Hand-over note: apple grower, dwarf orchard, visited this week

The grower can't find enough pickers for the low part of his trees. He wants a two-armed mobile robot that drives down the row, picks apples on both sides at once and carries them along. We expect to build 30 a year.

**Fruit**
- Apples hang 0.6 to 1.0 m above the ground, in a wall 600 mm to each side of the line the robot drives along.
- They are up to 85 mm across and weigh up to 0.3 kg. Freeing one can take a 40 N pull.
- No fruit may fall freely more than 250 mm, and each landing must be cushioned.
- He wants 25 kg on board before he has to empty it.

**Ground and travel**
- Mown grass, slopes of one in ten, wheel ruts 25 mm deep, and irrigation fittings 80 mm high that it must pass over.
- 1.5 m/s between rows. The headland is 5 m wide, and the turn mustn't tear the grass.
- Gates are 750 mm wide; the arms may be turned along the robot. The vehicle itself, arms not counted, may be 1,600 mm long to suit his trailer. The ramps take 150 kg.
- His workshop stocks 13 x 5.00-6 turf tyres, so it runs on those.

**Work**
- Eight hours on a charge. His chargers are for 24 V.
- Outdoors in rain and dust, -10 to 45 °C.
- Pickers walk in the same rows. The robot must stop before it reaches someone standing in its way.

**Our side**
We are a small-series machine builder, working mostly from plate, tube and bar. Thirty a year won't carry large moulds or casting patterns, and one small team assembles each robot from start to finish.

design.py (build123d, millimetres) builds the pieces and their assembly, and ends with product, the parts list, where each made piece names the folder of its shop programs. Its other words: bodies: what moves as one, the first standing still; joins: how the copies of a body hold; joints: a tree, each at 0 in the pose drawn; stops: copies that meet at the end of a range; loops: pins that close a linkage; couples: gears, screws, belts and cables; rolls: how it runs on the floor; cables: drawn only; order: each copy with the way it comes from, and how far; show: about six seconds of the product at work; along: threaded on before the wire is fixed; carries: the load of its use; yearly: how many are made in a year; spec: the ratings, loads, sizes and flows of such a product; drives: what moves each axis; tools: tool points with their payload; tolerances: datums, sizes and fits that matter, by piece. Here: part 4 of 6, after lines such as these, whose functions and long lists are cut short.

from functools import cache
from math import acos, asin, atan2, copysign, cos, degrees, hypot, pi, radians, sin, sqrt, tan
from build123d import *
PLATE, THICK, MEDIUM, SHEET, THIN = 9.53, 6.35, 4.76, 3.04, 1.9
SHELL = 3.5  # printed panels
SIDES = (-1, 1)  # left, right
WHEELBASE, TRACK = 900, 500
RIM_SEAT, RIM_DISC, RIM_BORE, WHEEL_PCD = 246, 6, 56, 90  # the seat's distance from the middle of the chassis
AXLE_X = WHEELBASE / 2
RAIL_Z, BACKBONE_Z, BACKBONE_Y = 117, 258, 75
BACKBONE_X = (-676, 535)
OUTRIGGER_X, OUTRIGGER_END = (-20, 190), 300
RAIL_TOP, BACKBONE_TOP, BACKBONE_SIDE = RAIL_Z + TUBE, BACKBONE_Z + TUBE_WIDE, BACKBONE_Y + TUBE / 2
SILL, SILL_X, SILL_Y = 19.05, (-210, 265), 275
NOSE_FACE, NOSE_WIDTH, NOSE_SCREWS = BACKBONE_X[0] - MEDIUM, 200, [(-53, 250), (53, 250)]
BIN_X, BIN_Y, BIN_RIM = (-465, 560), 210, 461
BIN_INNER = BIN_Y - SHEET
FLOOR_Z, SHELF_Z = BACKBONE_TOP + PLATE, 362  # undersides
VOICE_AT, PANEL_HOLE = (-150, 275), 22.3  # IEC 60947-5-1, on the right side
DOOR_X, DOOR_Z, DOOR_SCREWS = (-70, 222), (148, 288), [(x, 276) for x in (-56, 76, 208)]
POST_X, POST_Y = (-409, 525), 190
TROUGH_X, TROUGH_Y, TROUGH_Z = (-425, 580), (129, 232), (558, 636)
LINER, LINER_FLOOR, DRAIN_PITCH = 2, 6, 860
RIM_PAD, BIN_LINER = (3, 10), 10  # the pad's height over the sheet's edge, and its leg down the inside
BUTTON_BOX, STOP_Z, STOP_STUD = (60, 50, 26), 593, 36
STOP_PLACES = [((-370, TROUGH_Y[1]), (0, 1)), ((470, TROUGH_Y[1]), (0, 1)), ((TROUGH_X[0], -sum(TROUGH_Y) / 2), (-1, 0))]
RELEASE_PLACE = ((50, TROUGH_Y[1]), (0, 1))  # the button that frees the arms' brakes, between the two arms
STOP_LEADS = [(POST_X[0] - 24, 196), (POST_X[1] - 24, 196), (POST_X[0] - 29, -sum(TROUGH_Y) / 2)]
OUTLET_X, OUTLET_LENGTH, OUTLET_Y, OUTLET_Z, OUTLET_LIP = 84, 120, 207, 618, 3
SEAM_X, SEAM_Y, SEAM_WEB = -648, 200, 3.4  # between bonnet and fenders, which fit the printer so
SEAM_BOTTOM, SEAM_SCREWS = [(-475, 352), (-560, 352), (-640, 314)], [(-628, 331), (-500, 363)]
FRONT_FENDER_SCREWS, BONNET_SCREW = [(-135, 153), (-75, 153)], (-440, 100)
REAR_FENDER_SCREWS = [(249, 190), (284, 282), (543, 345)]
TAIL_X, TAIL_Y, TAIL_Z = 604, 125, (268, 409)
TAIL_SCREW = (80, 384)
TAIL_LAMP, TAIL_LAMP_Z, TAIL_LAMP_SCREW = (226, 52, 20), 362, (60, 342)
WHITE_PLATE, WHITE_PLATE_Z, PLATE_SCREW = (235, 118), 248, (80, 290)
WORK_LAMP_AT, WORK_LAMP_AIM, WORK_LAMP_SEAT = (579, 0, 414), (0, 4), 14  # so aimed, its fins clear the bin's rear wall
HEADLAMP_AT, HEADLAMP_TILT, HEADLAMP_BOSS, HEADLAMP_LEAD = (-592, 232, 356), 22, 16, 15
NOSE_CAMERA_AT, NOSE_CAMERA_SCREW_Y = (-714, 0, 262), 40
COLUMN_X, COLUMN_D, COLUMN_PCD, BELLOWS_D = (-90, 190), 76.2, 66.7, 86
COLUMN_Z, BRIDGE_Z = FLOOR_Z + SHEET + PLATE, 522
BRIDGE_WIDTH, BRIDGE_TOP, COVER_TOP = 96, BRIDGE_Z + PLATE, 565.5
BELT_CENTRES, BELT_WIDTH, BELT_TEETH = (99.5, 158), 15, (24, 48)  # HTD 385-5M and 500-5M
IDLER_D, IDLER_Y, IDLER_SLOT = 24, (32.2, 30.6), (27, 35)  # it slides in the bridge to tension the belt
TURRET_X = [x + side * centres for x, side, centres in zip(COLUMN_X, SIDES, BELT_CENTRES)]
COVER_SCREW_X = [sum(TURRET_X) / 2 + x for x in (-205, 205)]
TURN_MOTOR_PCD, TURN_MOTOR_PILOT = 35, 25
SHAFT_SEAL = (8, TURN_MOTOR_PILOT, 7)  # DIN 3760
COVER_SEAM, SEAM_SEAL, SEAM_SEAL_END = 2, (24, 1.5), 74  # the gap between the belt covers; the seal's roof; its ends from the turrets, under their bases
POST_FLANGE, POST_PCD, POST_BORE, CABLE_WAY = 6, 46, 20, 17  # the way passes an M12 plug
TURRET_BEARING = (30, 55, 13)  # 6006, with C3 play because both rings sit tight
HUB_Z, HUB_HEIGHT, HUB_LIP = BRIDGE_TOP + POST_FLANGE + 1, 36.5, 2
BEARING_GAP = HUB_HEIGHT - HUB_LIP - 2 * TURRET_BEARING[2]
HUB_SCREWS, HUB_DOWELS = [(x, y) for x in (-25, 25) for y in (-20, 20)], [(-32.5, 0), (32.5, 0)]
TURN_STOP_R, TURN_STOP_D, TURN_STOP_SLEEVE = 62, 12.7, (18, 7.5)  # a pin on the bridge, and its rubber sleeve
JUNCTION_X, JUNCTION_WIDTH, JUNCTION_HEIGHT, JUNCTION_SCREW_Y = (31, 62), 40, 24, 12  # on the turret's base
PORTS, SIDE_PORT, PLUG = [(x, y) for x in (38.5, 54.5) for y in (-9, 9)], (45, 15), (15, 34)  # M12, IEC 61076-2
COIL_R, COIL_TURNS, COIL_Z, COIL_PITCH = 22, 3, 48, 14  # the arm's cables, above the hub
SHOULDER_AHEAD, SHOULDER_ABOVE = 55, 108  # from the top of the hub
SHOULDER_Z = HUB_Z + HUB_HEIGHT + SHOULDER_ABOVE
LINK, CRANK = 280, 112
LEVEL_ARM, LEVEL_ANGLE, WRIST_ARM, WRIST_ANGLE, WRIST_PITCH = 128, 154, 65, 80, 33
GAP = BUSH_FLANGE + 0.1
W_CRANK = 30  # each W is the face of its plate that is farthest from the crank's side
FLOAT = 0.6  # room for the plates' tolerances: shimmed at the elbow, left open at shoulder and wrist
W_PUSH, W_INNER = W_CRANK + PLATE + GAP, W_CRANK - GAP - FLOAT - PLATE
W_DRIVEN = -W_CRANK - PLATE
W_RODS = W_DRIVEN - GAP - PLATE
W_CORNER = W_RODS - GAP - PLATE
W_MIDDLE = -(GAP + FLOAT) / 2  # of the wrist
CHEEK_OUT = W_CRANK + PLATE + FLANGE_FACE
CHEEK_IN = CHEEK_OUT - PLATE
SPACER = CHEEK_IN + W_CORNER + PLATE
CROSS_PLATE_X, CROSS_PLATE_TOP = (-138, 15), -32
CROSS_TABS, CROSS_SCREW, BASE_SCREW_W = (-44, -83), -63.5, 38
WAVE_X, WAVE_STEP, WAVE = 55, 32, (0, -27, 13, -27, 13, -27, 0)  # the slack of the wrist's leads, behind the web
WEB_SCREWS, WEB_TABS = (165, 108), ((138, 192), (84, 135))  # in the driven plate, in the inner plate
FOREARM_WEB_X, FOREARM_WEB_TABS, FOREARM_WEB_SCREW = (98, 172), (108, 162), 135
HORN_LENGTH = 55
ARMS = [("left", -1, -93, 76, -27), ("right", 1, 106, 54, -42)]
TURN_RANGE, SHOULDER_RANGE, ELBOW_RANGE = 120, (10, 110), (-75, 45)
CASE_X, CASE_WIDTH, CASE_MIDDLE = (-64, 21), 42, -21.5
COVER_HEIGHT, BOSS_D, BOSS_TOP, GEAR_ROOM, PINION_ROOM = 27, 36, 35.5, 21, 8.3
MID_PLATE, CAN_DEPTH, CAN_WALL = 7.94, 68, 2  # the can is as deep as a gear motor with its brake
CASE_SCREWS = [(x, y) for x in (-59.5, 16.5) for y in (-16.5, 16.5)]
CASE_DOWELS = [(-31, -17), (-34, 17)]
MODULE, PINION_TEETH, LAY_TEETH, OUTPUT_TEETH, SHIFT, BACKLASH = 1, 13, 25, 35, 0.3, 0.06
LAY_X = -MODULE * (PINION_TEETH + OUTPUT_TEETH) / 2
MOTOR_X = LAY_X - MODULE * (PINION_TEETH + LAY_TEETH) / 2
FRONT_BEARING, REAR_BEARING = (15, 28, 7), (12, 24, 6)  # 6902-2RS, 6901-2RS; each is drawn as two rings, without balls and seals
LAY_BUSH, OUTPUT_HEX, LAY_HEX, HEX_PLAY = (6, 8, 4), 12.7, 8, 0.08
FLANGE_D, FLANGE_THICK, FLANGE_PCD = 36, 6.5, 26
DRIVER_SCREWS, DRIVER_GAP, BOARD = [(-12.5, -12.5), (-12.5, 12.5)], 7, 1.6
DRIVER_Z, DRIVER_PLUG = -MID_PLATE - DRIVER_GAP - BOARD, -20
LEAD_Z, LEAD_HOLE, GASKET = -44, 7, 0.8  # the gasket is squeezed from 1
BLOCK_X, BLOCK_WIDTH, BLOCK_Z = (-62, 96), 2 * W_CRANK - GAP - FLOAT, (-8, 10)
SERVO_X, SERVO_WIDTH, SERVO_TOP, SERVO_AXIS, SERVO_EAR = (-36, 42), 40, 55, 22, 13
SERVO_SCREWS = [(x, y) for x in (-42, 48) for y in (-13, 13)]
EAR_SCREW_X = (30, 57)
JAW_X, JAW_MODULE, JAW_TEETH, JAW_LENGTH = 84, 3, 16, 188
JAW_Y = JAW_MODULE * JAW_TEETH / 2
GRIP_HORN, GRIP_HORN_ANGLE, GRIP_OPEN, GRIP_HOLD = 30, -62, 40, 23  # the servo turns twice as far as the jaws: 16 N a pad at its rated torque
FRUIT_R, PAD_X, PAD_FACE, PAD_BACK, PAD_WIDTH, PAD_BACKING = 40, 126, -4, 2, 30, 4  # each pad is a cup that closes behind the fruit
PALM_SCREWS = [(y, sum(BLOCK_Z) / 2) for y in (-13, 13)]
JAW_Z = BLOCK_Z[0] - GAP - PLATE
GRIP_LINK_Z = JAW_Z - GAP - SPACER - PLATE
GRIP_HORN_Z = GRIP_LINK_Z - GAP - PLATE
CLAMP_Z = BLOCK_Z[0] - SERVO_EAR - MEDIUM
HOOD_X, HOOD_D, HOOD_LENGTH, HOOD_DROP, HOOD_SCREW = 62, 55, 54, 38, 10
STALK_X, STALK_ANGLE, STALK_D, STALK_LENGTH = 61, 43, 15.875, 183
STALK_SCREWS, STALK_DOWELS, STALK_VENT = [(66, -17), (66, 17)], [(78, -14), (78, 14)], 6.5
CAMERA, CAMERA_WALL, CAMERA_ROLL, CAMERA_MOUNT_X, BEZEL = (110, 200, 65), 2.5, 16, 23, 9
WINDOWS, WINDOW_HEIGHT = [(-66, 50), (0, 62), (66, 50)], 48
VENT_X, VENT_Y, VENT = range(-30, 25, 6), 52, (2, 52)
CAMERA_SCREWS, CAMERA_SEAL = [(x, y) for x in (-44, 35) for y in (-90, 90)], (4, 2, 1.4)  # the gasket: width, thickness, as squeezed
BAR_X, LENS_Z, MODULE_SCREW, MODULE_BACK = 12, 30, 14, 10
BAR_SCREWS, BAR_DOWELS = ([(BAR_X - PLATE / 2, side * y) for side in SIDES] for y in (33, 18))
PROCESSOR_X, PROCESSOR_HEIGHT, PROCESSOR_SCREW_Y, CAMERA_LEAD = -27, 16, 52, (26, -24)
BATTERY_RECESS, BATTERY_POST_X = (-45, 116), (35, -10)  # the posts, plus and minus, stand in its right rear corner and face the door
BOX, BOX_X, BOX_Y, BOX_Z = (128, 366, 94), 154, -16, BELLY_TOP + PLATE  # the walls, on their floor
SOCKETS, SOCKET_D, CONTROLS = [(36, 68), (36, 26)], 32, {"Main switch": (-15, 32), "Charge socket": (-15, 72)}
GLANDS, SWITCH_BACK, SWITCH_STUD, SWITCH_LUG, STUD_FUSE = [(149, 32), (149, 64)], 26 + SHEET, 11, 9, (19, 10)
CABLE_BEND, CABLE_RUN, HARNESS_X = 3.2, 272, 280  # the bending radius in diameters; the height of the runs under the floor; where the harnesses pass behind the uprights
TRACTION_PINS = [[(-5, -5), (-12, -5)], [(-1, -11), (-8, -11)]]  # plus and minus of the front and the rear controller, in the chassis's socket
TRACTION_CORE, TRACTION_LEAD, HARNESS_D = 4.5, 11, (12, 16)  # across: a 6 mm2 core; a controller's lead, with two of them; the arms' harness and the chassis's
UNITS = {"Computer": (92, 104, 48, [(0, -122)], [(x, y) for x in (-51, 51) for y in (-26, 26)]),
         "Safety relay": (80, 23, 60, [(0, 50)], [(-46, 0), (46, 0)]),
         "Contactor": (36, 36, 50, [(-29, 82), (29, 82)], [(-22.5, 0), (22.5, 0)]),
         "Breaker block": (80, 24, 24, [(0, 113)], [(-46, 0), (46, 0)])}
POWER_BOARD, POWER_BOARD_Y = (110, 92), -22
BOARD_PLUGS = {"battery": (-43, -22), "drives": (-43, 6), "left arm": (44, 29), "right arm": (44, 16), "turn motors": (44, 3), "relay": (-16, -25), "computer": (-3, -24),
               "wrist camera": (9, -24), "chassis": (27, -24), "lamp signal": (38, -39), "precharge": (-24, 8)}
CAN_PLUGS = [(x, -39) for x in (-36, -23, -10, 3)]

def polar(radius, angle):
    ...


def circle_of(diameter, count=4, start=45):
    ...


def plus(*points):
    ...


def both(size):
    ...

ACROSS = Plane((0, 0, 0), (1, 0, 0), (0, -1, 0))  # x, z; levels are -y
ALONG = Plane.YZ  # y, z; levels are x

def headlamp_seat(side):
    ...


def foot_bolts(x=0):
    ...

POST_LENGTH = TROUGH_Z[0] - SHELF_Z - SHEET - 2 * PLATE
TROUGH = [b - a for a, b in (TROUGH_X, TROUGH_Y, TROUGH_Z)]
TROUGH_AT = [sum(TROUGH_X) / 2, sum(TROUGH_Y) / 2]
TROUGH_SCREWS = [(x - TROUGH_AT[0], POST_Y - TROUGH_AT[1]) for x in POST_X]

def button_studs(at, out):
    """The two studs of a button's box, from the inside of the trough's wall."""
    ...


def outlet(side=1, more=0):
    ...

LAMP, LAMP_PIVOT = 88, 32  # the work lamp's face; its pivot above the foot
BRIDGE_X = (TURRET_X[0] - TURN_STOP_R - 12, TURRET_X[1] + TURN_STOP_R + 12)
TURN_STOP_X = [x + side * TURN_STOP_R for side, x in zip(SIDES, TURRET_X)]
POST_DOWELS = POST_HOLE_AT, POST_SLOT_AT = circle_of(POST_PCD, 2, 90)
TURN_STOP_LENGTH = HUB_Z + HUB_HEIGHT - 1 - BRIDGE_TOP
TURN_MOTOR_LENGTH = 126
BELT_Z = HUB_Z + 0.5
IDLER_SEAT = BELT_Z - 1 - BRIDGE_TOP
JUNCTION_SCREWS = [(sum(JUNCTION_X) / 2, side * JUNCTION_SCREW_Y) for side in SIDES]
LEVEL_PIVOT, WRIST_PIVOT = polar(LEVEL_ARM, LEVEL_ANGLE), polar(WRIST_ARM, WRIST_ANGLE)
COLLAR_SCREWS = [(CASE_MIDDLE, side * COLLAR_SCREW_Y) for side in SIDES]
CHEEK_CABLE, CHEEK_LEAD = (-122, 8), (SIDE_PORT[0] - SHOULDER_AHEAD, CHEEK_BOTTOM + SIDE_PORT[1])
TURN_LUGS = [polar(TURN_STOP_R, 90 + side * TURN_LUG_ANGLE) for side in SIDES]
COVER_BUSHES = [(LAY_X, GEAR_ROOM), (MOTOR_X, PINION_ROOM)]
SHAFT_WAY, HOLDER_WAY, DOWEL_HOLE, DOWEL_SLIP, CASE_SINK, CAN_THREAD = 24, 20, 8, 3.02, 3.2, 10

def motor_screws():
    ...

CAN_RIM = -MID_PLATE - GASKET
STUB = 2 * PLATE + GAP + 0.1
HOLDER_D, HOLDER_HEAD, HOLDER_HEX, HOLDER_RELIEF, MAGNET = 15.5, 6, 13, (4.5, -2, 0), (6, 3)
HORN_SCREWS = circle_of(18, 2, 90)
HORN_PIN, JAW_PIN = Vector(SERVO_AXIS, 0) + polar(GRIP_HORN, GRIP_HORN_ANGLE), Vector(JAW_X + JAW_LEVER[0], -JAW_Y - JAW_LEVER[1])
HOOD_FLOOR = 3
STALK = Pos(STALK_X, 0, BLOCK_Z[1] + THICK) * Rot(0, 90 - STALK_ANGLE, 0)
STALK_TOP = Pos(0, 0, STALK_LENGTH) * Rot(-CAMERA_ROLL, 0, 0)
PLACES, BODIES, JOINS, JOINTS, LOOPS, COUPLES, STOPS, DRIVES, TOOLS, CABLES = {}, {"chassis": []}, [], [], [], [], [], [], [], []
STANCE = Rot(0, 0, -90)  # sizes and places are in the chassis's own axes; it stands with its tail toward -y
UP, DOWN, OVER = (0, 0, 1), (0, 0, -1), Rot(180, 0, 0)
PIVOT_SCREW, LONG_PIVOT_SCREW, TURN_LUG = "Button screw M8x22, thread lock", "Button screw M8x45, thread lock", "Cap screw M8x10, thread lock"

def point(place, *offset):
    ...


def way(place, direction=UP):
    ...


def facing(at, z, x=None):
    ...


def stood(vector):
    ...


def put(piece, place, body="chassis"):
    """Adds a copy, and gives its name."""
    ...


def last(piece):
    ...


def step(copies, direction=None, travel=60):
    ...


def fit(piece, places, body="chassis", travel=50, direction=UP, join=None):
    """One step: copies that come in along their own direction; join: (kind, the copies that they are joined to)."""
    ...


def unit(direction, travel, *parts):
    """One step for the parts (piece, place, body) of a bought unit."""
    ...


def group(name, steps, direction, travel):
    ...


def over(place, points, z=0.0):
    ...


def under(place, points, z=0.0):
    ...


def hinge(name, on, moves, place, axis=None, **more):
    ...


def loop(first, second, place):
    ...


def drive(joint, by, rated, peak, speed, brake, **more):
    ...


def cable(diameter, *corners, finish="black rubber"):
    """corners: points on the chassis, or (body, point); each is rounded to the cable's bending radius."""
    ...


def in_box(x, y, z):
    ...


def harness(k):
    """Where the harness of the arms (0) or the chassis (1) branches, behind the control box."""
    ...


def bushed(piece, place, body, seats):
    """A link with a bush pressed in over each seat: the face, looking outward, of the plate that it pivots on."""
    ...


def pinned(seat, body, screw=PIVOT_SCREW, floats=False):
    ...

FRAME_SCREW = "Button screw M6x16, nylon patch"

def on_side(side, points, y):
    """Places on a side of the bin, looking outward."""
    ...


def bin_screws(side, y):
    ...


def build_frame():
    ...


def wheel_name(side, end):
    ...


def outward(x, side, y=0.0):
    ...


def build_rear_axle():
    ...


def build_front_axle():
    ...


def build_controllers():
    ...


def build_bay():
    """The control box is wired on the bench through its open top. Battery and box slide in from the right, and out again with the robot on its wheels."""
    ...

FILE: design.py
def build_bin():
    steps = [fit("Bin floor", Pos())]
    steps += [fit(piece, ACROSS.offset(level).location, direction=(0, 0, -side), join=("weld", "Bin floor-1")) for side, piece, level in zip(SIDES, ("Left bin side", "Right bin side"), (BIN_INNER, -BIN_Y))]  # TIG
    for x in POST_X:
        for side in SIDES:
            foot = Pos(x, side * POST_Y, SHELF_Z + SHEET)
            post = [fit("Trough post", foot * Pos(0, 0, PLATE))]
            post += [fit("Post cap", foot, direction=DOWN, join=("weld", last("Trough post"))), fit("Post cap", foot * Pos(0, 0, PLATE + POST_LENGTH), join=("weld", last("Trough post")))]
            steps += group(f"post {len(PLACES['Trough post'])}", post, UP, 60) + [fit("Button screw M8x12, thread lock", foot * Pos(0, 0, -SHEET) * OVER)]
    voice, = on_side(1, [VOICE_AT], BIN_Y)
    steps += [fit("Voice unit", voice), fit("Panel nut", voice * Pos(0, 0, -SHEET) * OVER), fit("Grommet", over(Pos(), STOP_LEADS, SHELF_Z + SHEET), travel=10, join=("press", "Bin floor-1"))]
    steps += [fit("Rivet nut M6", on_side(1, DOOR_SCREWS, BIN_Y), travel=15, join=("crimp", "Right bin side-1")), fit("Bin liner", Pos(0, 0, FLOOR_Z + SHEET), travel=100, join=("glue", "Bin floor-1"))]
    steps += [fit("Bin ramp", facing((TROUGH_AT[0] + side * OUTLET_X, side * (BIN_INNER - 1), FLOOR_Z + SHEET + BIN_LINER), (side, 0, 0), (0, side, 0)), travel=100, direction=(0, 1, 0), join=("glue", "Bin liner-1")) for side in SIDES]
    for side, name in zip(SIDES, ("Left", "Right")):
        lamp = headlamp_seat(side).location
        steps += [fit(f"{name} front fender", Pos(), travel=150, direction=(0, side, 0)), fit("Tapping screw 4.8x13", [place * OVER for place in on_side(side, FRONT_FENDER_SCREWS, BIN_INNER)]),
                  fit("Headlamp", lamp), fit("Washer M6", lamp * Pos(0, 0, -HEADLAMP_BOSS) * OVER), fit("Button screw M6x25, nylon patch", lamp * Pos(0, 0, -HEADLAMP_BOSS - 1.6) * OVER),
                  fit(f"{name} rear fender", Pos(), travel=150, direction=(0, side, 0)), fit("Washer M5", on_side(side, REAR_FENDER_SCREWS, BIN_Y + SHELL)),
                  fit("Button screw M5x16", on_side(side, REAR_FENDER_SCREWS, BIN_Y + SHELL + 1)), fit("Lock nut M5", [place * OVER for place in on_side(side, REAR_FENDER_SCREWS, BIN_INNER)], travel=15)]
    bonnet = [fit("Bonnet", Pos()), fit("Insert M6", over(ALONG.offset(NOSE_FACE).location, NOSE_SCREWS), travel=20, join=("press", "Bonnet-1"))]
    steps += group("bonnet", bonnet, (-1, 0, 0), 300) + [fit("Tapping screw 4.8x13", [Pos(BONNET_SCREW[0], side * BONNET_SCREW[1], SHELF_Z + SHEET) for side in SIDES])]
    steps += [fit("Tapping screw 4.8x13", [place * OVER for place in on_side(side, SEAM_SCREWS, SEAM_Y - SEAM_WEB)]) for side in SIDES]
    nose = facing(NOSE_CAMERA_AT, (1, 0, 0))
    steps += [fit("Nose camera", Pos(*NOSE_CAMERA_AT), direction=(-1, 0, 0)),
              *[fit(piece, over(nose, [(side * NOSE_CAMERA_SCREW_Y, 0) for side in SIDES], level)) for piece, level in (("Washer M4", 26), ("Cap screw M4x35, nylon patch", 26.8))]]
    face, pairs = ALONG.offset(TAIL_X).location, lambda y, z: [(side * y, z) for side in SIDES]
    foot = Pos(*WORK_LAMP_AT) * Rot(0, 0, WORK_LAMP_AIM[0])
    lamp = foot * Pos(0, 0, LAMP_PIVOT) * Rot(0, -WORK_LAMP_AIM[1], 0)  # aimed once and clamped by the bracket's bolts, so it is no joint
    tail = [fit("Tail panel", Pos()), unit(UP, 30, ("Work lamp bracket", foot), ("Work lamp", lamp), ("Work lamp lens", lamp)),
            fit("Washer M8", foot * Pos(0, 0, -WORK_LAMP_SEAT) * OVER), fit("Button screw M8x25, thread lock", foot * Pos(0, 0, -WORK_LAMP_SEAT - 1.6) * OVER),
            fit("Tail lamp", face * Pos(0, TAIL_LAMP_Z, 0)), fit("Button screw M5x12, nylon patch", under(face, pairs(*TAIL_LAMP_SCREW), -SHELL)),
            fit("White plate", face * Pos(0, WHITE_PLATE_Z, 0)), fit("Washer M6", over(face, pairs(*PLATE_SCREW), THIN)), fit("Button screw M6x16", over(face, pairs(*PLATE_SCREW), THIN + 1.6)),
            fit("Lock nut M6", under(face, pairs(*PLATE_SCREW), -SHELL))]
    steps += group("tail", tail, (1, 0, 0), 80) + [fit("Tapping screw 4.8x13", under(ALONG.offset(BIN_X[1] - SHEET).location, pairs(*TAIL_SCREW)))]
    return group("bin", steps, UP, 300) + [fit(FRAME_SCREW, places) for places in (*[bin_screws(side, BIN_Y) for side in SIDES], over(ALONG.offset(BACKBONE_X[0]).location, NOSE_SCREWS))]


def bearing(name, place, inner, outer, direction, seat):
    """Both rings in one step; the outer one is pressed into its seat."""
    result = unit(way(place, direction), 45, (f"{name} inner ring", place, inner), (f"{name} outer ring", place, outer))
    JOINS.append([last(f"{name} outer ring"), seat, "press"])
    return result


def build_bridge():
    steps, deck = [], Pos(0, 0, BRIDGE_Z)
    for k, x in enumerate(COLUMN_X, 1):
        base = Pos(x, 0, COLUMN_Z)
        steps += group(f"column {k}", [fit("Column", base), fit("Column foot", base * OVER), fit("Countersunk screw M6x20, thread lock", under(base, circle_of(COLUMN_PCD), -PLATE)),
                                       fit("Ribbed cover", base, travel=210, join=("press", f"Column-{k}"))], UP, 100)  # stretched over it
        steps.append(fit("Button screw M8x25, thread lock", over(base, foot_bolts())))
    bridge = [fit("Bridge", deck)]
    for (name, *_), column, turret in zip(ARMS, COLUMN_X, TURRET_X):
        motor, post = deck * Pos(column, 0, 0), Pos(turret, 0, BRIDGE_TOP)
        bridge += [unit(DOWN, 60, ("Turn motor", motor), ("Turn motor shaft", motor, f"{name} turn pulley")), fit("Countersunk screw M4x16, thread lock", over(motor, circle_of(TURN_MOTOR_PCD), PLATE)),
                   fit("Shaft seal", motor * Pos(0, 0, PLATE - SHAFT_SEAL[2]), travel=40, join=("press", "Bridge-1")),
                   fit("Plug M12", motor * Pos(0, 0, -TURN_MOTOR_LENGTH) * OVER, travel=15), fit("Dowel 4x12", over(post, POST_DOWELS, -7), travel=20, join=("press", "Bridge-1")),
                   fit("Turret post", post), fit("Washer M5", under(post, circle_of(POST_PCD), -PLATE)), fit("Button screw M5x16, thread lock", under(post, circle_of(POST_PCD), -PLATE - 1))]
    for x in TURN_STOP_X:
        pin = Pos(x, 0, BRIDGE_TOP)
        bridge += [fit("Stop pin", pin), fit("Button screw M8x25, thread lock", pin * Pos(0, 0, -PLATE) * OVER),
                   fit("Stop sleeve", pin * Pos(0, 0, TURN_STOP_LENGTH - TURN_STOP_SLEEVE[1]), travel=15, join=("press", last("Stop pin")))]
    steps += group("bridge", bridge, UP, 130) + [fit("Countersunk screw M6x20, thread lock", [place for x in COLUMN_X for place in over(deck * Pos(x, 0, 0), circle_of(COLUMN_PCD), PLATE)])]
    for k, (side, (name, _, turn, *_), column, turret) in enumerate(zip(SIDES, ARMS, COLUMN_X, TURRET_X), 1):
        body, pulley_body, hub, pulley = f"{name} turret", f"{name} turn pulley", Pos(turret, 0, HUB_Z) * Rot(0, 0, turn), Pos(column, 0, BELT_Z)
        lower = hub * Pos(0, 0, HUB_LIP)
        between = lower * Pos(0, 0, TURRET_BEARING[2])
        steps += group(f"{name} hub", [fit("Turret hub", hub, body), fit("Dowel 4x12", over(hub, HUB_DOWELS, HUB_HEIGHT - 7), body, 20, join=("press", f"Turret hub-{k}")),
                                       bearing("Turret bearing", lower, "chassis", body, UP, f"Turret hub-{k}"), fit("Inner spacer", between), fit("Outer spacer", between, body),
                                       bearing("Turret bearing", between * Pos(0, 0, BEARING_GAP), "chassis", body, UP, f"Turret hub-{k}")], UP, 60)
        JOINS.extend([f"Turret bearing inner ring-{n}", f"Turret post-{k}", "press"] for n in (2 * k - 1, 2 * k))
        belt = put(("Short belt", "Long belt")[k - 1], pulley * Rot(0, 0, 90 - 90 * side))
        idler, idler_body = Pos((column + turret) / 2, side * IDLER_Y[k - 1], BRIDGE_TOP), f"{name} idler"
        steps += [fit("Bearing locknut, thread lock", hub * Pos(0, 0, HUB_HEIGHT)), fit("Post grommet", hub * Pos(0, 0, HUB_HEIGHT + 9), travel=15, join=("press", f"Turret post-{k}")),
                  unit(UP, 40, ("Idler stud", idler), ("Idler roller", idler * Pos(0, 0, IDLER_SEAT), idler_body)),
                  fit("Washer M8", idler * Pos(0, 0, -PLATE) * OVER, travel=20), fit("Lock nut M8", idler * Pos(0, 0, -PLATE - 1.6) * OVER, travel=20), fit("Motor pulley", pulley, pulley_body),
                  fit("Set screw M4x6, thread lock", pulley * facing((11.2, 0, BELT_WIDTH + 5), (1, 0, 0)), pulley_body, 15),
                  {"put": [belt], "in_place": "wound"}]  # an endless belt, laid round both wheels as the pulley goes on; its teeth are left off
        # Turned inward, an arm can reach the other; the controller keeps them apart, which a range can't say
        ends = [90 * side - turn + end for end in (-TURN_RANGE, TURN_RANGE)]
        hinge(f"{name} turn", "chassis", body, hub, range=ends)
        lugs = (2 * k - 1, 2 * k)
        STOPS.extend({"joint": f"{name} turn", "at": end, "between": [f"{TURN_LUG}-{n}", f"Stop sleeve-{k}"]} for end, n in zip(ends, lugs))
        hinge(idler_body, "chassis", idler_body, idler)
        hinge(pulley_body, "chassis", pulley_body, pulley)
        COUPLES.append({"follows": pulley_body, "drive": f"{name} turn", "between": [f"Motor pulley-{k}", f"Turret hub-{k}"], "belt": belt})
        COUPLES.append({"follows": idler_body, "drive": f"{name} turn", "between": [f"Idler roller-{k}", f"Turret hub-{k}"], "belt": belt, "crossed": True})
        drive(f"{name} turn", [f"Turn motor-{k}", f"Turn motor shaft-{k}"], 6, 15, 90, True)
    return steps


def build_belt_covers():
    steps = []
    for side in SIDES:
        steps += [fit("Belt cover", Pos(sum(BRIDGE_X) / 2, 0, COVER_TOP) * Rot(0, 0, 90 - 90 * side) * OVER, travel=55, direction=(0, -1, 0)),
                  fit("Button screw M4x8, thread lock", on_side(side, [(x, BRIDGE_Z + PLATE / 2) for x in COVER_SCREW_X], BRIDGE_WIDTH / 2 + THIN))]
        if side < 0:
            steps.append(fit("Seam seal", facing((TURRET_X[0] + SEAM_SEAL_END, 0, COVER_TOP), (1, 0, 0)), travel=20, direction=(1, 0, 0), join=("glue", "Belt cover-1")))
    return steps


def build_drive(joint, turret, link, at, angle, axis):
    """A blue drive; at(point, angle) is a place on its mounting face. Retaining compound fills the play of both wheels' hexagons;
    the gears are greased before the mid plate shuts them in."""
    case, lay_body, motor_body = at((0, 0), 0), f"{joint} layshaft", f"{joint} motor"
    second, first = -OUTPUT_TEETH / PINION_TEETH, -LAY_TEETH / PINION_TEETH
    output, lay, motor = at((0, 0), angle), at((LAY_X, 0), angle * second), at((MOTOR_X, 0), angle * second * first) * Pos(0, 0, -MID_PLATE)
    steps = [fit("Gear cover", case, turret)]
    cover = last("Gear cover")
    steps += [bearing("Front bearing", case * Pos(0, 0, COVER_HEIGHT), link, turret, DOWN, cover), fit("Layshaft bush", [case * Pos(x, 0, floor) for x, floor in COVER_BUSHES], turret, 30, DOWN, ("press", cover)),
              fit("Output shaft", output, link, join=("press", last("Front bearing inner ring"))), fit("Output wheel", output, link, direction=DOWN, join=("glue", last("Output shaft"))),
              fit("Wheel spacer", output, link, direction=DOWN), fit("Layshaft", lay, lay_body, direction=DOWN), fit("Lay wheel", lay, lay_body, direction=DOWN, join=("glue", last("Layshaft"))),
              fit("Dowel 3x12", over(case, CASE_DOWELS, -6), turret, 20, DOWN, ("press", cover)), fit("Can gasket", case * Pos(0, 0, -0.1), turret, 20, DOWN)]
    middle = [fit("Mid plate", case, turret)]
    middle += [bearing("Rear bearing", case * Pos(0, 0, -REAR_BEARING[2]), link, turret, UP, last("Mid plate")), fit("Layshaft bush", case * Pos(LAY_X, 0, -LAY_BUSH[2]), turret, 15, join=("press", last("Mid plate"))),
               unit(way(case, DOWN), 30, ("Gear motor", case * Pos(MOTOR_X, 0, -MID_PLATE), turret), ("Gear motor pinion", motor, motor_body)), fit("Countersunk screw M3x12, thread lock", over(case, motor_screws()), turret)]
    JOINS.append([last("Rear bearing inner ring"), last("Output shaft"), "press"])
    holder, board = output * Pos(0, 0, -REAR_BEARING[2]) * OVER, case * Pos(0, 0, DRIVER_Z)
    steps += group(f"{joint} mid plate", middle, way(case, DOWN), 30)
    steps += [fit("Magnet holder", holder, link), fit("Encoder magnet", holder * Pos(0, 0, HOLDER_HEAD - MAGNET[1]), link, join=("glue", last("Magnet holder"))),
              fit("Board spacer", over(board, DRIVER_SCREWS, BOARD), turret, direction=DOWN), fit("Driver board", board, turret, direction=DOWN), fit("Cap screw M3x16, thread lock", under(board, DRIVER_SCREWS), turret),
              fit("Can gasket", case * Pos(0, 0, CAN_RIM - 0.1), turret, 70, DOWN), fit("Motor can", case, turret, 70, DOWN), fit("Grommet", case * facing((CASE_X[1], 0, LEAD_Z), (1, 0, 0)), turret, 10, join=("press", last("Motor can"))),
              fit("Cap screw M3x40, thread lock", over(case, CASE_SCREWS, COVER_HEIGHT - CASE_SINK), turret)]
    for diameter, x, y in ((3, DRIVER_PLUG, 7), (2.5, -3, -12)):  # phases; Hall sensors and brake
        cable(diameter, *[(turret, point(case, *at)) for at in ((x, y, DRIVER_Z), (x, y, -32), (x + 4, y, -56), (MOTOR_X + sqrt(16 ** 2 - y ** 2), y, -56))])
    hinge(lay_body, turret, lay_body, lay, axis)
    hinge(motor_body, turret, motor_body, motor, axis)
    COUPLES.append({"follows": lay_body, "drive": joint, "ratio": second, "between": [last("Layshaft"), last("Output wheel")]})
    COUPLES.append({"follows": motor_body, "drive": lay_body, "ratio": first, "between": [last("Gear motor pinion"), last("Lay wheel")]})
    drive(joint, [last("Gear motor"), last("Gear motor pinion")], 15, 35, 90, True)
    return group(f"{joint} drive", steps, way(case, DOWN), 80) + [fit("Collar", case * Pos(0, 0, -2 * MID_PLATE), turret, 60, DOWN), fit("Button screw M8x25, thread lock", under(case, COLLAR_SCREWS, -2 * MID_PLATE), turret)]


def build_camera(name, hand, wrist):
    """Stalk, foot and head are one weldment, dowelled to the wrist and to the optical bar, so that the camera keeps its calibration."""
    body, stalk, foot = f"{name} wrist", wrist * STALK, wrist * Pos(0, 0, BLOCK_Z[1])
    base = stalk * STALK_TOP * Pos(-CAMERA_MOUNT_X, 0, MEDIUM)
    bar, k = base * ALONG.offset(BAR_X - PLATE).location, 1 if hand < 0 else 2
    welded = ("weld", f"Stalk-{k}")  # TIG
    steps = [fit("Dowel 3x12", over(foot, STALK_DOWELS, -7), body, 20, join=("press", last("Wrist block")))]
    steps += group(f"{name} stalk", [fit("Stalk", stalk, body), fit("Stalk foot", foot, body, 20, DOWN, welded), fit("Stalk head", base, body, 20, join=welded)], way(wrist), 20)
    steps.append(fit("Button screw M5x16, thread lock", over(foot, STALK_SCREWS, THICK), body, 22))
    inside = group(f"{name} camera base", [fit("Camera base", base, body), fit("Grommet", under(base, [CAMERA_LEAD]), body, 10, join=("press", f"Camera base-{k}")),
                                   fit("Camera gasket", base * Pos(0, 0, SHEET), body, 10, join=("glue", f"Camera base-{k}"))], way(base), 20)
    inside += group(f"{name} optical bar", [fit("Optical bar", bar, body), fit("Dowel 3x12", over(base, BAR_DOWELS, SHEET - 7), body, 20, DOWN, ("press", f"Optical bar-{k}"))], way(base), 20)
    inside.append(fit("Button screw M4x16, thread lock", under(base, BAR_SCREWS, -MEDIUM), body, 20))
    for piece, (y, _) in zip(("Imager", "Line projector", "Imager"), WINDOWS):
        module = bar * Pos(y, LENS_Z, 0)
        inside += [fit(piece, module, body, 45, DOWN), fit("Cap screw M3x12, nylon patch", under(module, [(side * MODULE_SCREW, 0) for side in SIDES], -4), body)]
        # its lead plugs into the top of the processor before the shell goes on
        corners = [(y, LENS_Z)] * bool(y) + [(y / 2, LENS_Z), (y / 2, SHEET + PROCESSOR_HEIGHT)]
        cable(2, (body, point(module, 0, 0, -MODULE_BACK)), *[(body, point(base, PROCESSOR_X, *at)) for at in corners])
    inside += [fit("Camera processor", base * Pos(PROCESSOR_X, 0, SHEET) * Rot(0, 0, 90), body), fit("Cap screw M3x6, nylon patch", over(base, [(PROCESSOR_X, side * PROCESSOR_SCREW_Y) for side in SIDES], SHEET + 3), body)]
    glued = ("glue", f"Camera shell-{k}")
    inside += group(f"{name} camera shell", [fit("Camera shell", base, body), fit("Vent membrane", over(base, [(0, side * VENT_Y) for side in SIDES], CAMERA[2] - CAMERA_WALL), body, 70, DOWN, glued),
                                     fit("Camera window", base, body, 20, (1, 0, 0), glued), fit("Camera bezel", base, body, 20, (1, 0, 0), glued)], way(base), 70)
    inside.append(fit("Tapping screw 2.9x9.5", under(base, CAMERA_SCREWS), body))
    # the left arm's lead passes between servo and ear; on the right arm the ear stands on the other side, and the lead passes over the servo
    past_servo = [(50, -24.5, 36), (-45, -24.5, 36)] if hand < 0 else [(50, -10.5, 62), (-45, 11, 62)]
    lead = [*[point(base, PROCESSOR_X - 8, CAMERA_LEAD[1], z) for z in (SHEET + PROCESSOR_HEIGHT, 54)], *[point(base, *CAMERA_LEAD, z) for z in (54, -22)],
            point(stalk, 0, -10.5, STALK_LENGTH - 50), point(stalk, 0, -10.5, 50), *[point(wrist, *at) for at in past_servo]]
    return steps + inside, [(body, at) for at in lead[::-1]]


def build_gripper(name, wrist):
    body, horn_body, link_body, jaws = f"{name} wrist", f"{name} grip horn", f"{name} grip link", (f"{name} driven jaw", f"{name} geared jaw")
    output = wrist * Pos(SERVO_AXIS, 0, GRIP_HORN_Z + PLATE) * Rot(0, 0, GRIP_HORN_ANGLE)
    pivots = under(wrist, [(JAW_X, side * JAW_Y) for side in SIDES], BLOCK_Z[0])
    jaw_pin, horn_pin, link = wrist * Pos(JAW_PIN) * Pos(0, 0, JAW_Z - GAP), wrist * Pos(HORN_PIN) * Pos(0, 0, GRIP_LINK_Z) * OVER, JAW_PIN - HORN_PIN
    steps = [fit("Wrist block", wrist, body), unit(way(wrist, DOWN), 70, ("Gripper servo", wrist, body), ("Gripper servo output", output, horn_body))]
    for piece, jaw_body, place, pivot, seats in zip(("Driven jaw", "Geared jaw"), jaws, (pivots[0] * Pos(0, 0, GAP), wrist * Pos(JAW_X, JAW_Y, JAW_Z)), pivots, ([jaw_pin], [])):
        parts = bushed(piece, place, jaw_body, [pivot, *seats])
        parts += [fit("Force sensor", place, jaw_body, 15, (0, -1, 0), ("glue", last(piece))), fit("Jaw pad", place, jaw_body, 30, (0, -1, 0), ("snap", last(piece)))]
        steps += group(jaw_body, parts, way(pivot), 20) + pinned(pivot, body)
    TOOLS.append({"on": last("Jaw pad"), "at": point(STANCE * place, PAD_X, PAD_FACE, PLATE / 2), "payload_kg": 0.3})
    steps += [fit("Clamp plate", wrist * Pos(0, 0, CLAMP_Z), body, 40, DOWN), fit("Button screw M4x30, thread lock", under(wrist, SERVO_SCREWS, CLAMP_Z), body),
              fit("Grip link", horn_pin * OVER * Rot(0, 0, degrees(atan2(link.Y, link.X))), link_body, 20, DOWN), fit("Rod spacer", jaw_pin * Pos(0, 0, -SPACER), link_body, 30, (1, 0, 0))]
    steps += pinned(jaw_pin, link_body, LONG_PIVOT_SCREW)
    steps += group(horn_body, bushed("Grip horn", output * Pos(0, 0, -PLATE), horn_body, [horn_pin]), way(wrist, DOWN), 20)
    hood, screws = wrist * Pos(HOOD_X, 0, CLAMP_Z - HOOD_DROP) * OVER, [(side * HOOD_SCREW, 0) for side in SIDES]
    steps += [fit("Button screw M4x14, thread lock", under(output, HORN_SCREWS, -PLATE), horn_body), *pinned(horn_pin, link_body),
              fit("Hood standoff", over(wrist * Pos(HOOD_X, 0, 0), screws, CLAMP_Z), body, 15, DOWN), fit("Sensor hood", hood, body),
              fit("Distance sensor", hood * Pos(0, 0, HOOD_FLOOR), body, 60), fit("Button screw M4x14, nylon patch", over(hood, screws, HOOD_FLOOR + 6), body, 60)]
    palm = wrist * ALONG.offset(BLOCK_X[1]).location
    steps += [fit("Palm sensor", palm * Pos(0, PALM_SCREWS[0][1], 0), body, 20), fit("Cap screw M3x12, nylon patch", over(palm, PALM_SCREWS, 3.5), body, 20)]
    opening = way(wrist, DOWN)
    hinge(f"{name} grip", body, horn_body, output, opening, range=[0, GRIP_OPEN])
    hinge(link_body, horn_body, link_body, horn_pin, opening)
    for jaw_body, pivot in zip(jaws, pivots):
        hinge(jaw_body, body, jaw_body, pivot, opening)
    loop(link_body, jaws[0], jaw_pin)
    COUPLES.append({"follows": jaws[1], "drive": jaws[0], "ratio": -1, "between": [last("Geared jaw"), last("Driven jaw")]})
    drive(f"{name} grip", [last("Gripper servo"), last("Gripper servo output")], 2, 5, 60, False)
    cable(2.5, *[(body, at) for at in (point(hood, 0, 12, HOOD_FLOOR), point(hood, 0, 12, -8), point(wrist, 52, -14, -42), point(wrist, SERVO_X[1], -12, -32))])
    cable(2, *[(body, point(wrist, *at)) for at in ((BLOCK_X[1] + 5, 0, 8), (BLOCK_X[1] + 5, 0, 20), (84, -8, 22), (50, -12, 26), (SERVO_X[1], -12, 26))])
    for side, jaw_body in zip(SIDES, jaws):
        film = JAW_Z + (PLATE - PAD_WIDTH) / 2
        on_jaw = [(PAD_X, PAD_BACK, film), (PAD_X, PAD_BACK, film - 7), (PAD_X - 24, 10, film - 7), (PAD_X - 40, 8, JAW_Z - 1), (30, -6, JAW_Z - 1)]
        cable(1.5, *[(jaw_body, point(wrist, JAW_X + x, side * (JAW_Y + y), z)) for x, y, z in on_jaw],
              (body, point(wrist, JAW_X, side * 9, CLAMP_Z - 4)), (body, point(wrist, SERVO_X[1], side * 8, -31)), finish="light grey plastic")
    return steps

def build_arm(side, column, x, name, hand, turn, upper, fore):
    frame = Pos(x, 0, SHOULDER_Z) * Rot(0, 0, turn) * Pos(SHOULDER_AHEAD, 0, 0) * Rot(90, 0, 0)
    flat = lambda at, angle, w: frame * Pos(*at, min(hand * w, hand * (w + PLATE))) * Rot(0, 0, angle)
    axial = lambda at, w, sense, angle=0: frame * Pos(*at, hand * w) * Rot(0, 0, angle) * (Pos() if sense * hand > 0 else OVER)
    turret, upper_arm, crank, forearm_body, corner, wrist_body, push_rod, level_rod, wrist_rod = (f"{name} {part}" for part in ("turret", "upper arm", "crank", "forearm", "corner plate", "wrist", "push rod", "level rod", "wrist rod"))
    shoulder, elbow, axis, across = (0, 0), polar(LINK, upper), way(frame), way(frame, (0, 0, hand))
    wrist_at, crank_pin = plus(elbow, polar(LINK, fore)), polar(-CRANK, fore)
    lever_pin, corner_rear, corner_front, ear_pin = plus(elbow, crank_pin), plus(elbow, LEVEL_PIVOT), plus(elbow, WRIST_PIVOT), plus(wrist_at, WRIST_PIVOT)
    wrist = frame * Pos(*wrist_at, hand * W_MIDDLE) * Rot(0, 0, WRIST_PITCH) * Rot(-90, 0, 0)
    back = [-v for v in across]
    hinge(f"{name} shoulder", turret, upper_arm, frame, range=[end - upper for end in SHOULDER_RANGE])
    # The crank sets the forearm's slope, whatever the upper arm's; the controller also keeps the two slopes 20 to 160 degrees apart, which a range can't say
    hinge(f"{name} elbow", turret, crank, frame, range=[end - fore for end in ELBOW_RANGE])

    # the shoulder's side, with the levelling linkage
    steps = [fit("Shoulder cheek", flat(shoulder, 0, -CHEEK_OUT), turret)]
    steps += build_drive(f"{name} shoulder", turret, upper_arm, lambda at, angle: axial(at, -CHEEK_OUT, 1, angle), upper, axis)
    driven = axial(shoulder, W_DRIVEN, 1, upper)
    steps += group(f"{name} driven upper arm", bushed("Driven upper arm", driven, upper_arm, [axial(elbow, W_RODS + PLATE, 1)]), across, 30)
    steps += [fit("Countersunk screw M5x16, thread lock", over(driven, circle_of(FLANGE_PCD), PLATE), upper_arm), fit("Horn plate", driven * Pos(0, 0, PLATE), upper_arm),
              fit("Button screw M5x16, thread lock", driven * Pos(HORN_LENGTH - 6, 0, 2 * PLATE), upper_arm), fit("Washer M8", driven * Pos(0, 0, STUB), upper_arm), fit("Button screw M8x12, thread lock", driven * Pos(0, 0, STUB + 1.6), upper_arm),
              fit("Elbow shaft", axial(elbow, W_RODS + PLATE, 1), forearm_body, 30)]
    far_wrist, corner_seat = axial(wrist_at, W_DRIVEN, -1), axial(elbow, W_RODS, -1)
    steps += group(f"{name} plain forearm", bushed("Plain forearm", flat(elbow, fore, W_RODS), forearm_body, [far_wrist]), back, 15)
    tie = plus(elbow, polar(FOREARM_WEB_SCREW, fore))
    steps += [step([put("Forearm web", frame * Pos(*elbow, 0) * Rot(0, 0, fore) * Rot(90 * hand, 0, 0) * Pos(0, 0, -PLATE / 2), forearm_body)], across, 20),
              *[fit("Nut M8", axial(tie, w + sense * 7.5, sense, fore + 90), forearm_body, 20, (1, 0, 0)) for w, sense in ((W_RODS + PLATE, 1), (W_CRANK, -1))],
              fit("Button screw M8x25, thread lock", axial(tie, W_RODS, -1), forearm_body)]
    steps += group(corner, bushed("Corner plate", flat(elbow, 0, W_CORNER), corner, [corner_seat]), back, 15) + pinned(corner_seat, forearm_body, "Button screw M8x35, thread lock")
    level_seats = [axial(at, W_CORNER + PLATE, 1) for at in (LEVEL_PIVOT, corner_rear)]
    steps += [fit("Rod spacer", axial(LEVEL_PIVOT, -CHEEK_IN, 1), turret, 20), *group(level_rod, bushed("Rod", flat(LEVEL_PIVOT, upper, W_RODS), level_rod, level_seats), across, 20)]
    steps += pinned(level_seats[0], turret, LONG_PIVOT_SCREW) + pinned(level_seats[1], corner)
    rod_seats = [axial(corner_front, W_CORNER + PLATE, 1), axial(ear_pin, W_DRIVEN, -1)]
    steps += group(wrist_rod, bushed("Rod", flat(corner_front, fore, W_RODS), wrist_rod, rod_seats), across, 20) + pinned(rod_seats[0], corner)

    # web and cross plates, with their captive nuts
    web_screws = [polar(along, upper) for along in WEB_SCREWS]
    steps += [step([put("Web", frame * Rot(0, 0, upper) * Rot(90 * hand, 0, 0) * Pos(0, 0, -PLATE / 2), upper_arm)], across, 20),
              fit("Nut M8", axial(web_screws[0], W_DRIVEN + PLATE + 7.5, 1, upper + 90), upper_arm, 20, (1, 0, 0)), fit("Nut M8", axial(web_screws[1], W_INNER - 7.5, -1, upper + 90), upper_arm, 20, (1, 0, 0)),
              fit("Button screw M8x25, thread lock", axial(web_screws[0], W_DRIVEN, -1), upper_arm),
              step([put("Cross plate", frame * Pos(x - PLATE / 2, 0, 0) * Rot(0, 90, 0), turret) for x in CROSS_PLATE_X], across, 20)]
    base = frame * Pos(-SHOULDER_AHEAD, -SHOULDER_ABOVE, 0) * Rot(-90, 0, 0)
    base_screws = [(x + SHOULDER_AHEAD, sense * BASE_SCREW_W) for x in CROSS_PLATE_X for sense in SIDES]
    nuts = [axial((x, CROSS_SCREW), sense * (CHEEK_IN - 7.5), -sense) for x in CROSS_PLATE_X for sense in SIDES] + over(base, base_screws, PLATE + 7.5)
    steps += [fit("Nut M8", nuts, turret, 16, (1, 0, 0)), fit("Button screw M8x25, thread lock", [axial((x, CROSS_SCREW), -CHEEK_OUT, -1) for x in CROSS_PLATE_X], turret)]

    # the elbow drive's side closes the turret
    crank_place = axial(shoulder, W_CRANK + PLATE, -1, fore + 180)
    half = [fit("Elbow cheek", flat(shoulder, 0, CHEEK_IN), turret)]
    half += build_drive(f"{name} elbow", turret, crank, lambda at, angle: axial(at, CHEEK_OUT, -1, angle), fore + 180, axis)
    half += [fit("Crank", crank_place, crank), fit("Countersunk screw M5x16, thread lock", over(crank_place, circle_of(FLANGE_PCD), PLATE), crank)]
    half += group(f"{name} inner upper arm", bushed("Inner upper arm", flat(shoulder, upper, W_INNER), upper_arm, [axial(at, W_CRANK - FLOAT, -1) for at in (shoulder, elbow)]), back, 20)
    steps += group(f"{name} elbow side", half, across, 30)
    steps += [fit("Button screw M8x25, thread lock", [axial((x, CROSS_SCREW), CHEEK_OUT, 1) for x in CROSS_PLATE_X], turret), fit("Button screw M8x25, thread lock", axial(web_screws[1], W_INNER + PLATE, 1), upper_arm)]
    junction = base * Pos(0, 0, PLATE)
    floor = [fit("Turret base", base, turret), fit(TURN_LUG, under(base, TURN_LUGS), turret), fit("Junction box", junction, turret), fit("Button screw M4x16, thread lock", under(base, JUNCTION_SCREWS), turret)]
    steps += group(f"{name} turret base", floor, DOWN, 40) + [fit("Button screw M8x25, thread lock", under(base, base_screws), turret)]
    for sense, wall in zip(SIDES, ("Shoulder cheek", "Elbow cheek")):
        steps += [fit("Plug M12", axial(CHEEK_LEAD, sense * JUNCTION_WIDTH / 2, sense), turret, 70), fit("Split grommet", axial(CHEEK_LEAD, sense * CHEEK_OUT, sense), turret, 10, join=("press", last(wall)))]

    # wrist, forearm and push rod
    hand_steps = build_gripper(name, wrist)
    hand_steps += [step([put("Wrist ear", flat(wrist_at, WRIST_PITCH, W_DRIVEN), wrist_body)], back, 20), fit("Button screw M5x16, thread lock", [axial(plus(wrist_at, polar(x, WRIST_PITCH)), W_DRIVEN, -1) for x in EAR_SCREW_X], wrist_body)]
    steps += group(wrist_body, hand_steps, across, 30) + pinned(far_wrist, wrist_body) + pinned(rod_seats[1], wrist_body)
    near_wrist, push_seats = axial(wrist_at, W_CRANK - GAP, 1), [axial(at, W_CRANK + PLATE, 1) for at in (crank_pin, lever_pin)]
    steps.append(fit("Elbow shim", axial(elbow, W_CRANK, -1), forearm_body, 15, DOWN))
    steps += group(f"{name} lever forearm", bushed("Lever forearm", flat(elbow, fore, W_CRANK), forearm_body, [near_wrist]), across, 20)
    steps += [fit("Button screw M8x25, thread lock", [axial(at, W_CRANK + PLATE, 1) for at in (elbow, tie)], forearm_body), *pinned(near_wrist * Pos(0, 0, -FLOAT), wrist_body, floats=True)]
    steps += group(push_rod, bushed("Rod", flat(crank_pin, upper, W_PUSH), push_rod, push_seats), across, 15) + pinned(push_seats[0], crank) + pinned(push_seats[1], forearm_body)
    steps = group(f"{name} arm", steps, UP, 40) + [fit("Cap screw M5x20, thread lock", over(base, HUB_SCREWS, PLATE), turret, 30)]

    for on, moves, at in ((upper_arm, forearm_body, elbow), (crank, push_rod, crank_pin), (turret, level_rod, LEVEL_PIVOT), (forearm_body, corner, elbow), (forearm_body, wrist_body, wrist_at), (corner, wrist_rod, corner_front)):
        hinge(moves, on, moves, frame * Pos(*at, 0))
    for first, second, at, w in ((push_rod, forearm_body, lever_pin, W_PUSH), (level_rod, corner, corner_rear, W_RODS), (wrist_rod, wrist_body, ear_pin, W_DRIVEN)):
        loop(first, second, axial(at, w, 1))

    # cables: up the column, along the bridge's slot, through the post and a free coil to the junction box, then behind the web, over the elbow shaft and over the forearm's web
    spot = lambda body, at, w: (body, point(frame, *at, hand * w))
    on_base = lambda *at: (turret, point(base, *at))
    plug_top = PLATE + JUNCTION_HEIGHT + PLUG[1]
    supply, ethernet, gripper, camera = [(along_x, hand * y) for along_x, y in PORTS]

    def rising(y):
        gap = column + side * 24.6  # between the turn motor and the column's bore
        return [(column + side * 12, y, CABLE_RUN + 4), (column + side * 12, y, COLUMN_Z - 4), (gap, y, COLUMN_Z + 20), (gap, y, BRIDGE_TOP + 5), (column + side * 52, y, BRIDGE_TOP + 4),
                (x - side * 27, y, BRIDGE_Z + 3), (x + side * 2, y, BRIDGE_Z + 3), (x + side * 2, y, BRIDGE_Z + 30)]

    def coil(port, early):
        """It winds and unwinds by a ninth as the turret turns, so that the cable bends and isn't twisted. A second cable starts half a turn early, and lies between the first one's turns."""
        around = lambda radius, sixth: polar(radius, hand * 60 * (sixth - early))
        turns = [(*around(COIL_R / cos(pi / 6), k + 2), COIL_Z + COIL_PITCH * k / 6) for k in range(6 * COIL_TURNS - 3 + early)]
        return [on_base(*at) for at in ((*around(3.5, 1), 12), (*around(22, 1), 30), *turns, (*port, plug_top + 25), (*port, plug_top))]

    def plugged(piece, port):
        return {"put": [put(piece, junction * Pos(*port, JUNCTION_HEIGHT), turret)], "path": [stood(way(junction, move)) for move in ((0, 0, 10), (-130, 0, 130))]}

    def along(port, w):
        """Behind the web the lead lies in a wave, which straightens as the arm folds."""
        wave = [spot(upper_arm, plus(polar(WAVE_X + WAVE_STEP * k, upper), polar(12, upper + 90)), w + swing) for k, swing in enumerate(WAVE)]
        return [on_base(*port, plug_top), on_base(*port, plug_top + 14), spot(turret, (0, 0), w), *wave,
                spot(upper_arm, plus(elbow, polar(25, (upper + fore) / 2 + 90)), w), *[spot(forearm_body, plus(elbow, polar(s, fore), polar(13, fore + 90)), 2.4 * w) for s in (55, FOREARM_WEB_X[1])]]

    trunk = harness(0)
    approach = lambda y: [trunk, (HARNESS_X, y, trunk[2]), (HARNESS_X, y, CABLE_RUN + 4)]
    cable(6, *approach(-3), *rising(-3), *coil(supply, 0))
    cable(4, *approach(10), (column, 0, CABLE_RUN + 4), (column, 0, BRIDGE_Z - TURN_MOTOR_LENGTH - PLUG[1]))
    cable(4, *along(gripper, 10), (wrist_body, point(wrist, SERVO_X[0] - 35, 0, 45)), (wrist_body, point(wrist, SERVO_X[0], 0, 40)), finish="light grey plastic")
    for sense in SIDES:
        can = sense * (CHEEK_OUT - LEAD_Z)
        cable(4.5, *[spot(turret, CHEEK_LEAD, sense * w) for w in (JUNCTION_WIDTH / 2 + PLUG[1], CHEEK_OUT + 19)], spot(turret, (12, -42), sense * (CHEEK_OUT + 21)),
              spot(turret, (CASE_X[1] + 24, -30), can), spot(turret, (CASE_X[1] + 24, 0), can), spot(turret, (DRIVER_PLUG, 0), can), spot(turret, (DRIVER_PLUG, 0), sense * (CHEEK_OUT - DRIVER_Z)), finish="#8a2a1a plastic")
    camera_steps, lead = build_camera(name, hand, wrist)
    cable(4.5, *approach(3), *rising(3), *coil(ethernet, 3), finish="light grey plastic")
    cable(4.5, *along(camera, -5), *lead, finish="light grey plastic")
    return steps + camera_steps + [plugged("Plug M12", port) for port in sorted((supply, ethernet, gripper, camera), reverse=True)]


def build_outside():
    steps = []
    for side, name in zip(SIDES, ("Left", "Right")):
        pan, sheet = Pos(TROUGH_AT[0], side * TROUGH_AT[1], TROUGH_Z[0]), f"{name} trough-1"
        steps += [fit(f"{name} trough", pan, travel=10), fit("Button screw M8x12, thread lock", over(pan, [(x, side * y) for x, y in TROUGH_SCREWS], THIN), travel=90)]
        for piece, (at, out) in (*[("Stop button", place) for place in STOP_PLACES], ("Release button", RELEASE_PLACE)):
            if at[1] * side > 0:
                studs = [stud.location for stud in button_studs(at, out)]
                steps += [fit("Clinch stud M4x12", studs, travel=20, direction=DOWN, join=("press", sheet)), fit(piece, facing((*at, STOP_Z), (*out, 0))),
                          fit("Lock nut M4", over(facing((*at, STOP_Z), (*out, 0)), [(x, 0) for x in both(2 * STOP_STUD)], 3.5))]
        glued, lined = ("glue", sheet), pan * Rot(0, 0, 90 - 90 * side)  # the lining's y points outward
        steps.append(fit("Floor liner", lined * Pos(0, 0, THIN), travel=90, join=glued))
        for wall, piece in zip(SIDES, ("Outlet liner", "Wall liner")):
            face = wall * (TROUGH[1] / 2 - THIN)
            steps += [fit(piece, lined * facing((0, face, 0), (0, -wall, 0), (wall, 0, 0)), travel=20, join=glued),
                      fit("Rim pad", lined * facing((0, face, TROUGH[2]), (-wall, 0, 0), (0, -wall, 0)), travel=20, direction=(1, 0, 0), join=glued)]
        steps += [fit("End liner", lined * facing((end * (TROUGH[0] / 2 - THIN), 0, 0), (-end, 0, 0), (0, -end, 0)), travel=20, join=glued) for end in SIDES]
        steps.append(fit("Landing ramp", lined * Pos(outlet()[0], 0, THIN + LINER_FLOOR) * ACROSS.location, travel=90, direction=(0, 1, 0), join=("glue", last("Floor liner"))))
    return steps


def build_wheels():
    steps = []
    for side, name in zip(SIDES, ("Left", "Right")):
        bolts = [(x, side * SILL_Y) for x in OUTRIGGER_X]
        # The knurled inserts are pressed in hot, so that the nylon flows round them
        board = [fit(f"{name} running board", Pos()), fit("Insert M6", under(Pos(), bolts, RAIL_TOP), travel=20, join=("press", f"{name} running board-1"))]
        steps += group(f"{name.lower()} running board", board, (0, side, 0), 130)
        steps += [fit("Sill rail", facing((SILL_X[0], side * SILL_Y, RAIL_Z - PLATE / 2), (1, 0, 0)), direction=(0, -1, 0)), fit("Countersunk screw M6x45, nylon patch", under(Pos(), bolts, RAIL_Z - PLATE), travel=60)]
        for x, end in ((-AXLE_X, "front"), (AXLE_X, "rear")):
            wheel, middle = wheel_name(side, end), outward(x, side, TRACK / 2)
            steps += [unit(way(middle), 200, ("Tyre", middle, wheel), ("Rim", middle, wheel)), fit("Cap screw M8x16, thread lock", over(middle, circle_of(WHEEL_PCD), RIM_SEAT - TRACK / 2 + RIM_DISC), wheel)]
    return steps


ORDER = [*build_frame(), *build_rear_axle(), *build_front_axle(), *build_controllers(), *build_bin(), *build_bridge(), *build_outside(),
         *[entry for side, column, x, arm in zip(SIDES, COLUMN_X, TURRET_X, ARMS) for entry in build_arm(side, column, x, *arm)], *build_belt_covers(), *build_bay(), *build_wheels()]

# Supply rails
#   24 V battery, 100 Ah, through its 125 A fuse and the 150 A main switch. Each of the switch's studs carries a 30 A fuse, where a 4 mm2 lead starts:
#     on the battery's side the charge socket's (20 A), on the other the always-on rail's.
#   24 V drives, behind two contactors in series: 11 A on the level, 39 A with every drive at its rated torque, 95 A with all at their peaks. Three 40 A breakers:
#     Rear controller: transaxle motor (13 A, peak 31) and its encoder; steering actuator (2 A) and its potentiometer.
#     Front controller: both hub motors (6.5 A each, peak 15.6) and their Hall sensors.
#     Each controller has its own pair of 6 mm2 cores from its breaker and the minus bar, on two of the chassis socket's four 40 A contacts.
#     Power board: for each arm a 4 A fuse to the turn motor (own driver and encoder, 1.4 A, peak 3.5), and a 15 A breaker to the 16 A plug
#     and junction box (5.1 A, peak 12), which fuses each outlet at 5 A: two driver boards (gear motor 1.8 A, peak 4.2, Hall sensors, encoder) and the
#     gripper servo (1.5 A, peak 3.6; it reads the force, palm and distance sensors). One CAN bus runs with the supply.
#   24 V always on, a fuse on the power board for each outlet: safety relay and brakes 5 A (3.1); computer 2.5 A (1.3); wrist cameras 1.5 A (0.6);
#     scanner, radio unit, nose camera and voice unit 1.5 A (0.8); lamps 2.5 A (1.3), by a transistor that the computer switches; brake release 2.5 A (1.5).
#     In each wrist camera, the processor feeds and reads both imagers (3.3 V, 0.25 A each) and feeds the line projector (5 V, 0.2 A), each by a lead of its own.
#   24 V brakes, one rail for the wheels and one for the arms, a core of its own in every drive's cable: each comes through the safety relay,
#     so no motor that runs on can feed a brake's coil. While the release button is held, its changeover contact puts the arms' rail on its own fuse,
#     and its second contact grounds a further core of the arms' cables, which bridges each driver board's brake switch through a diode:
#     the drives stay dead, and the arms are moved by hand. With a flat battery, any 24 V at the charge socket feeds it.
#     Transaxle and hub motors are freed by their levers, whose switches keep the relay from starting.
#   Three stop buttons, the scanner, the safety edge and the radio stop lie in the relay's two channels. It cuts the brakes' rails and the controllers' torque enable, and opens both contactors.
#     The robot picks at 0.3 m/s, and backs only at that pace, while the hand transmitter's key is held.
#   The relay starts again only by the start button of the hand transmitter, from outside the arms' reach, and only if both mirror contacts have closed;
#     it first charges the drives' rail through 10 ohm on the power board.
#   Breakers and the board's fuses reset themselves. Lugs, splices and the plugs on the boards are not drawn
def lay_box_cables():
    (plus_gland, minus_gland), (switch, charge) = GLANDS, CONTROLS.values()
    wall, fuse_y, fuse_top = BOX[1] / 2 - 26, BOX[1] / 2 - SWITCH_BACK - SWITCH_LUG - STUD_FUSE[1] / 2, switch[1] + STUD_FUSE[0] / 2
    stud_in, stud_out = switch[0] - SWITCH_STUD, switch[0] + SWITCH_STUD
    red = {"finish": "red rubber"}
    run = lambda diameter, *corners, **finish: cable(diameter, *[in_box(*at) for at in corners], **finish)
    arch = lambda diameter, start, end, z, **finish: run(diameter, start, (*start[:2], z), (*end[:2], z), end, **finish)
    top = lambda name, x, y=0, k=0: (*plus(UNITS[name][3][k], (x, y)), UNITS[name][2])
    pad = lambda at, x=0, y=0: (*plus(BOARD_PLUGS.get(at, at), (x, POWER_BOARD_Y + y)), DRIVER_GAP + BOARD)
    socket = lambda k, x, z: (SOCKETS[k][0] + x, BOX[1] / 2 - 9.5, SOCKETS[k][1] + z)
    post = lambda k: (BATTERY_POST_X[k] + 9 - BOX_X, *GLANDS[k])

    def to_socket(diameter, start, k, x, z, **finish):
        end, high = socket(k, x, z), 78
        run(diameter, start, (*start[:2], high), (end[0], 135 if k else 120, high), (end[0], 150, end[2]), end, **finish)

    # battery, main switch, contactors, breakers
    run(9, post(0), (stud_in - 7.5, *plus_gland), **red)
    run(9, post(1), (-40, *minus_gland), (-14, 110, minus_gland[1]), top("Breaker block", -14, -3))
    arch(7, (stud_out, plus_gland[0], switch[1] + 7.5), top("Contactor", -8, 6, 1), 80, **red)
    arch(7, top("Contactor", -4, -4, 1), top("Contactor", 4, -4), 74, **red)
    run(7, (-38, 100, 47), (-38, 123, 47), top("Breaker block", -38, 10), **red)
    for pins in TRACTION_PINS:
        for pin, finish in zip(pins, (red, {})):
            end = socket(1, *pin)
            run(TRACTION_CORE, (end[0], top("Breaker block", 0, 12)[1], end[2]), end, **finish)
    run(4, (stud_in + 6, wall, charge[1] + 4), (stud_in + 6, fuse_y, charge[1] + 4), (stud_in + 6, fuse_y, fuse_top), **red)
    run(4, (charge[0] + 4, wall, charge[1]), (charge[0] + 4, 122, charge[1]), top("Breaker block", charge[0] + 4, 9))
    # power board
    arch(6, top("Breaker block", -28, -8), pad("drives"), 72, **red)
    arch(6, top("Breaker block", -4, -8), pad("battery", 0, -3.6), 82)
    arch(4, (stud_out + 5, fuse_y, fuse_top), pad("battery", 0, 3.6), 68, **red)
    for start, end in ((pad("computer"), top("Computer", -3, 25)), (pad("lamp signal"), top("Computer", 38, 30)), (pad(CAN_PLUGS[2]), top("Computer", -10, 30))):
        arch(3, start, end, 62)
    for start, end in ((pad("relay"), top("Safety relay", 4)), (pad("precharge"), top("Safety relay", -8))):
        arch(3, start, end, 72)
    for diameter, at, *pin in ((5, "left arm", 0, -6, 8), (5, "right arm", 0, 2, 8), (4, "turn motors", 0, 8, 4), (3, "wrist camera", 0, -8, 0), (3, CAN_PLUGS[0], 0, -8, -6),
                               (4, "chassis", 1, 8, 6), (3, CAN_PLUGS[1], 1, -8, 8)):
        to_socket(diameter, pad(at), *pin)
    # stop circuit and Ethernet, with a line of its own for the second wrist camera
    to_socket(3.5, top("Computer", 10, 20), 0, 0, -8, finish="light grey plastic")
    for k, side in enumerate(SIDES):
        arch(3, top("Safety relay", side * 16), top("Contactor", -side * 13, -10, k), 72)
        to_socket(3.5, top("Safety relay", 30 + side * 5), k, 0, 0)
        to_socket(3.5, top("Computer", side * 28, 20), k, 6, -4, finish="light grey plastic")
        plug = in_box(SOCKETS[k][0] + 24, BOX[1] / 2 + 25, SOCKETS[k][1])
        cable(HARNESS_D[k], plug, (HARNESS_X, *plug[1:]), harness(k))
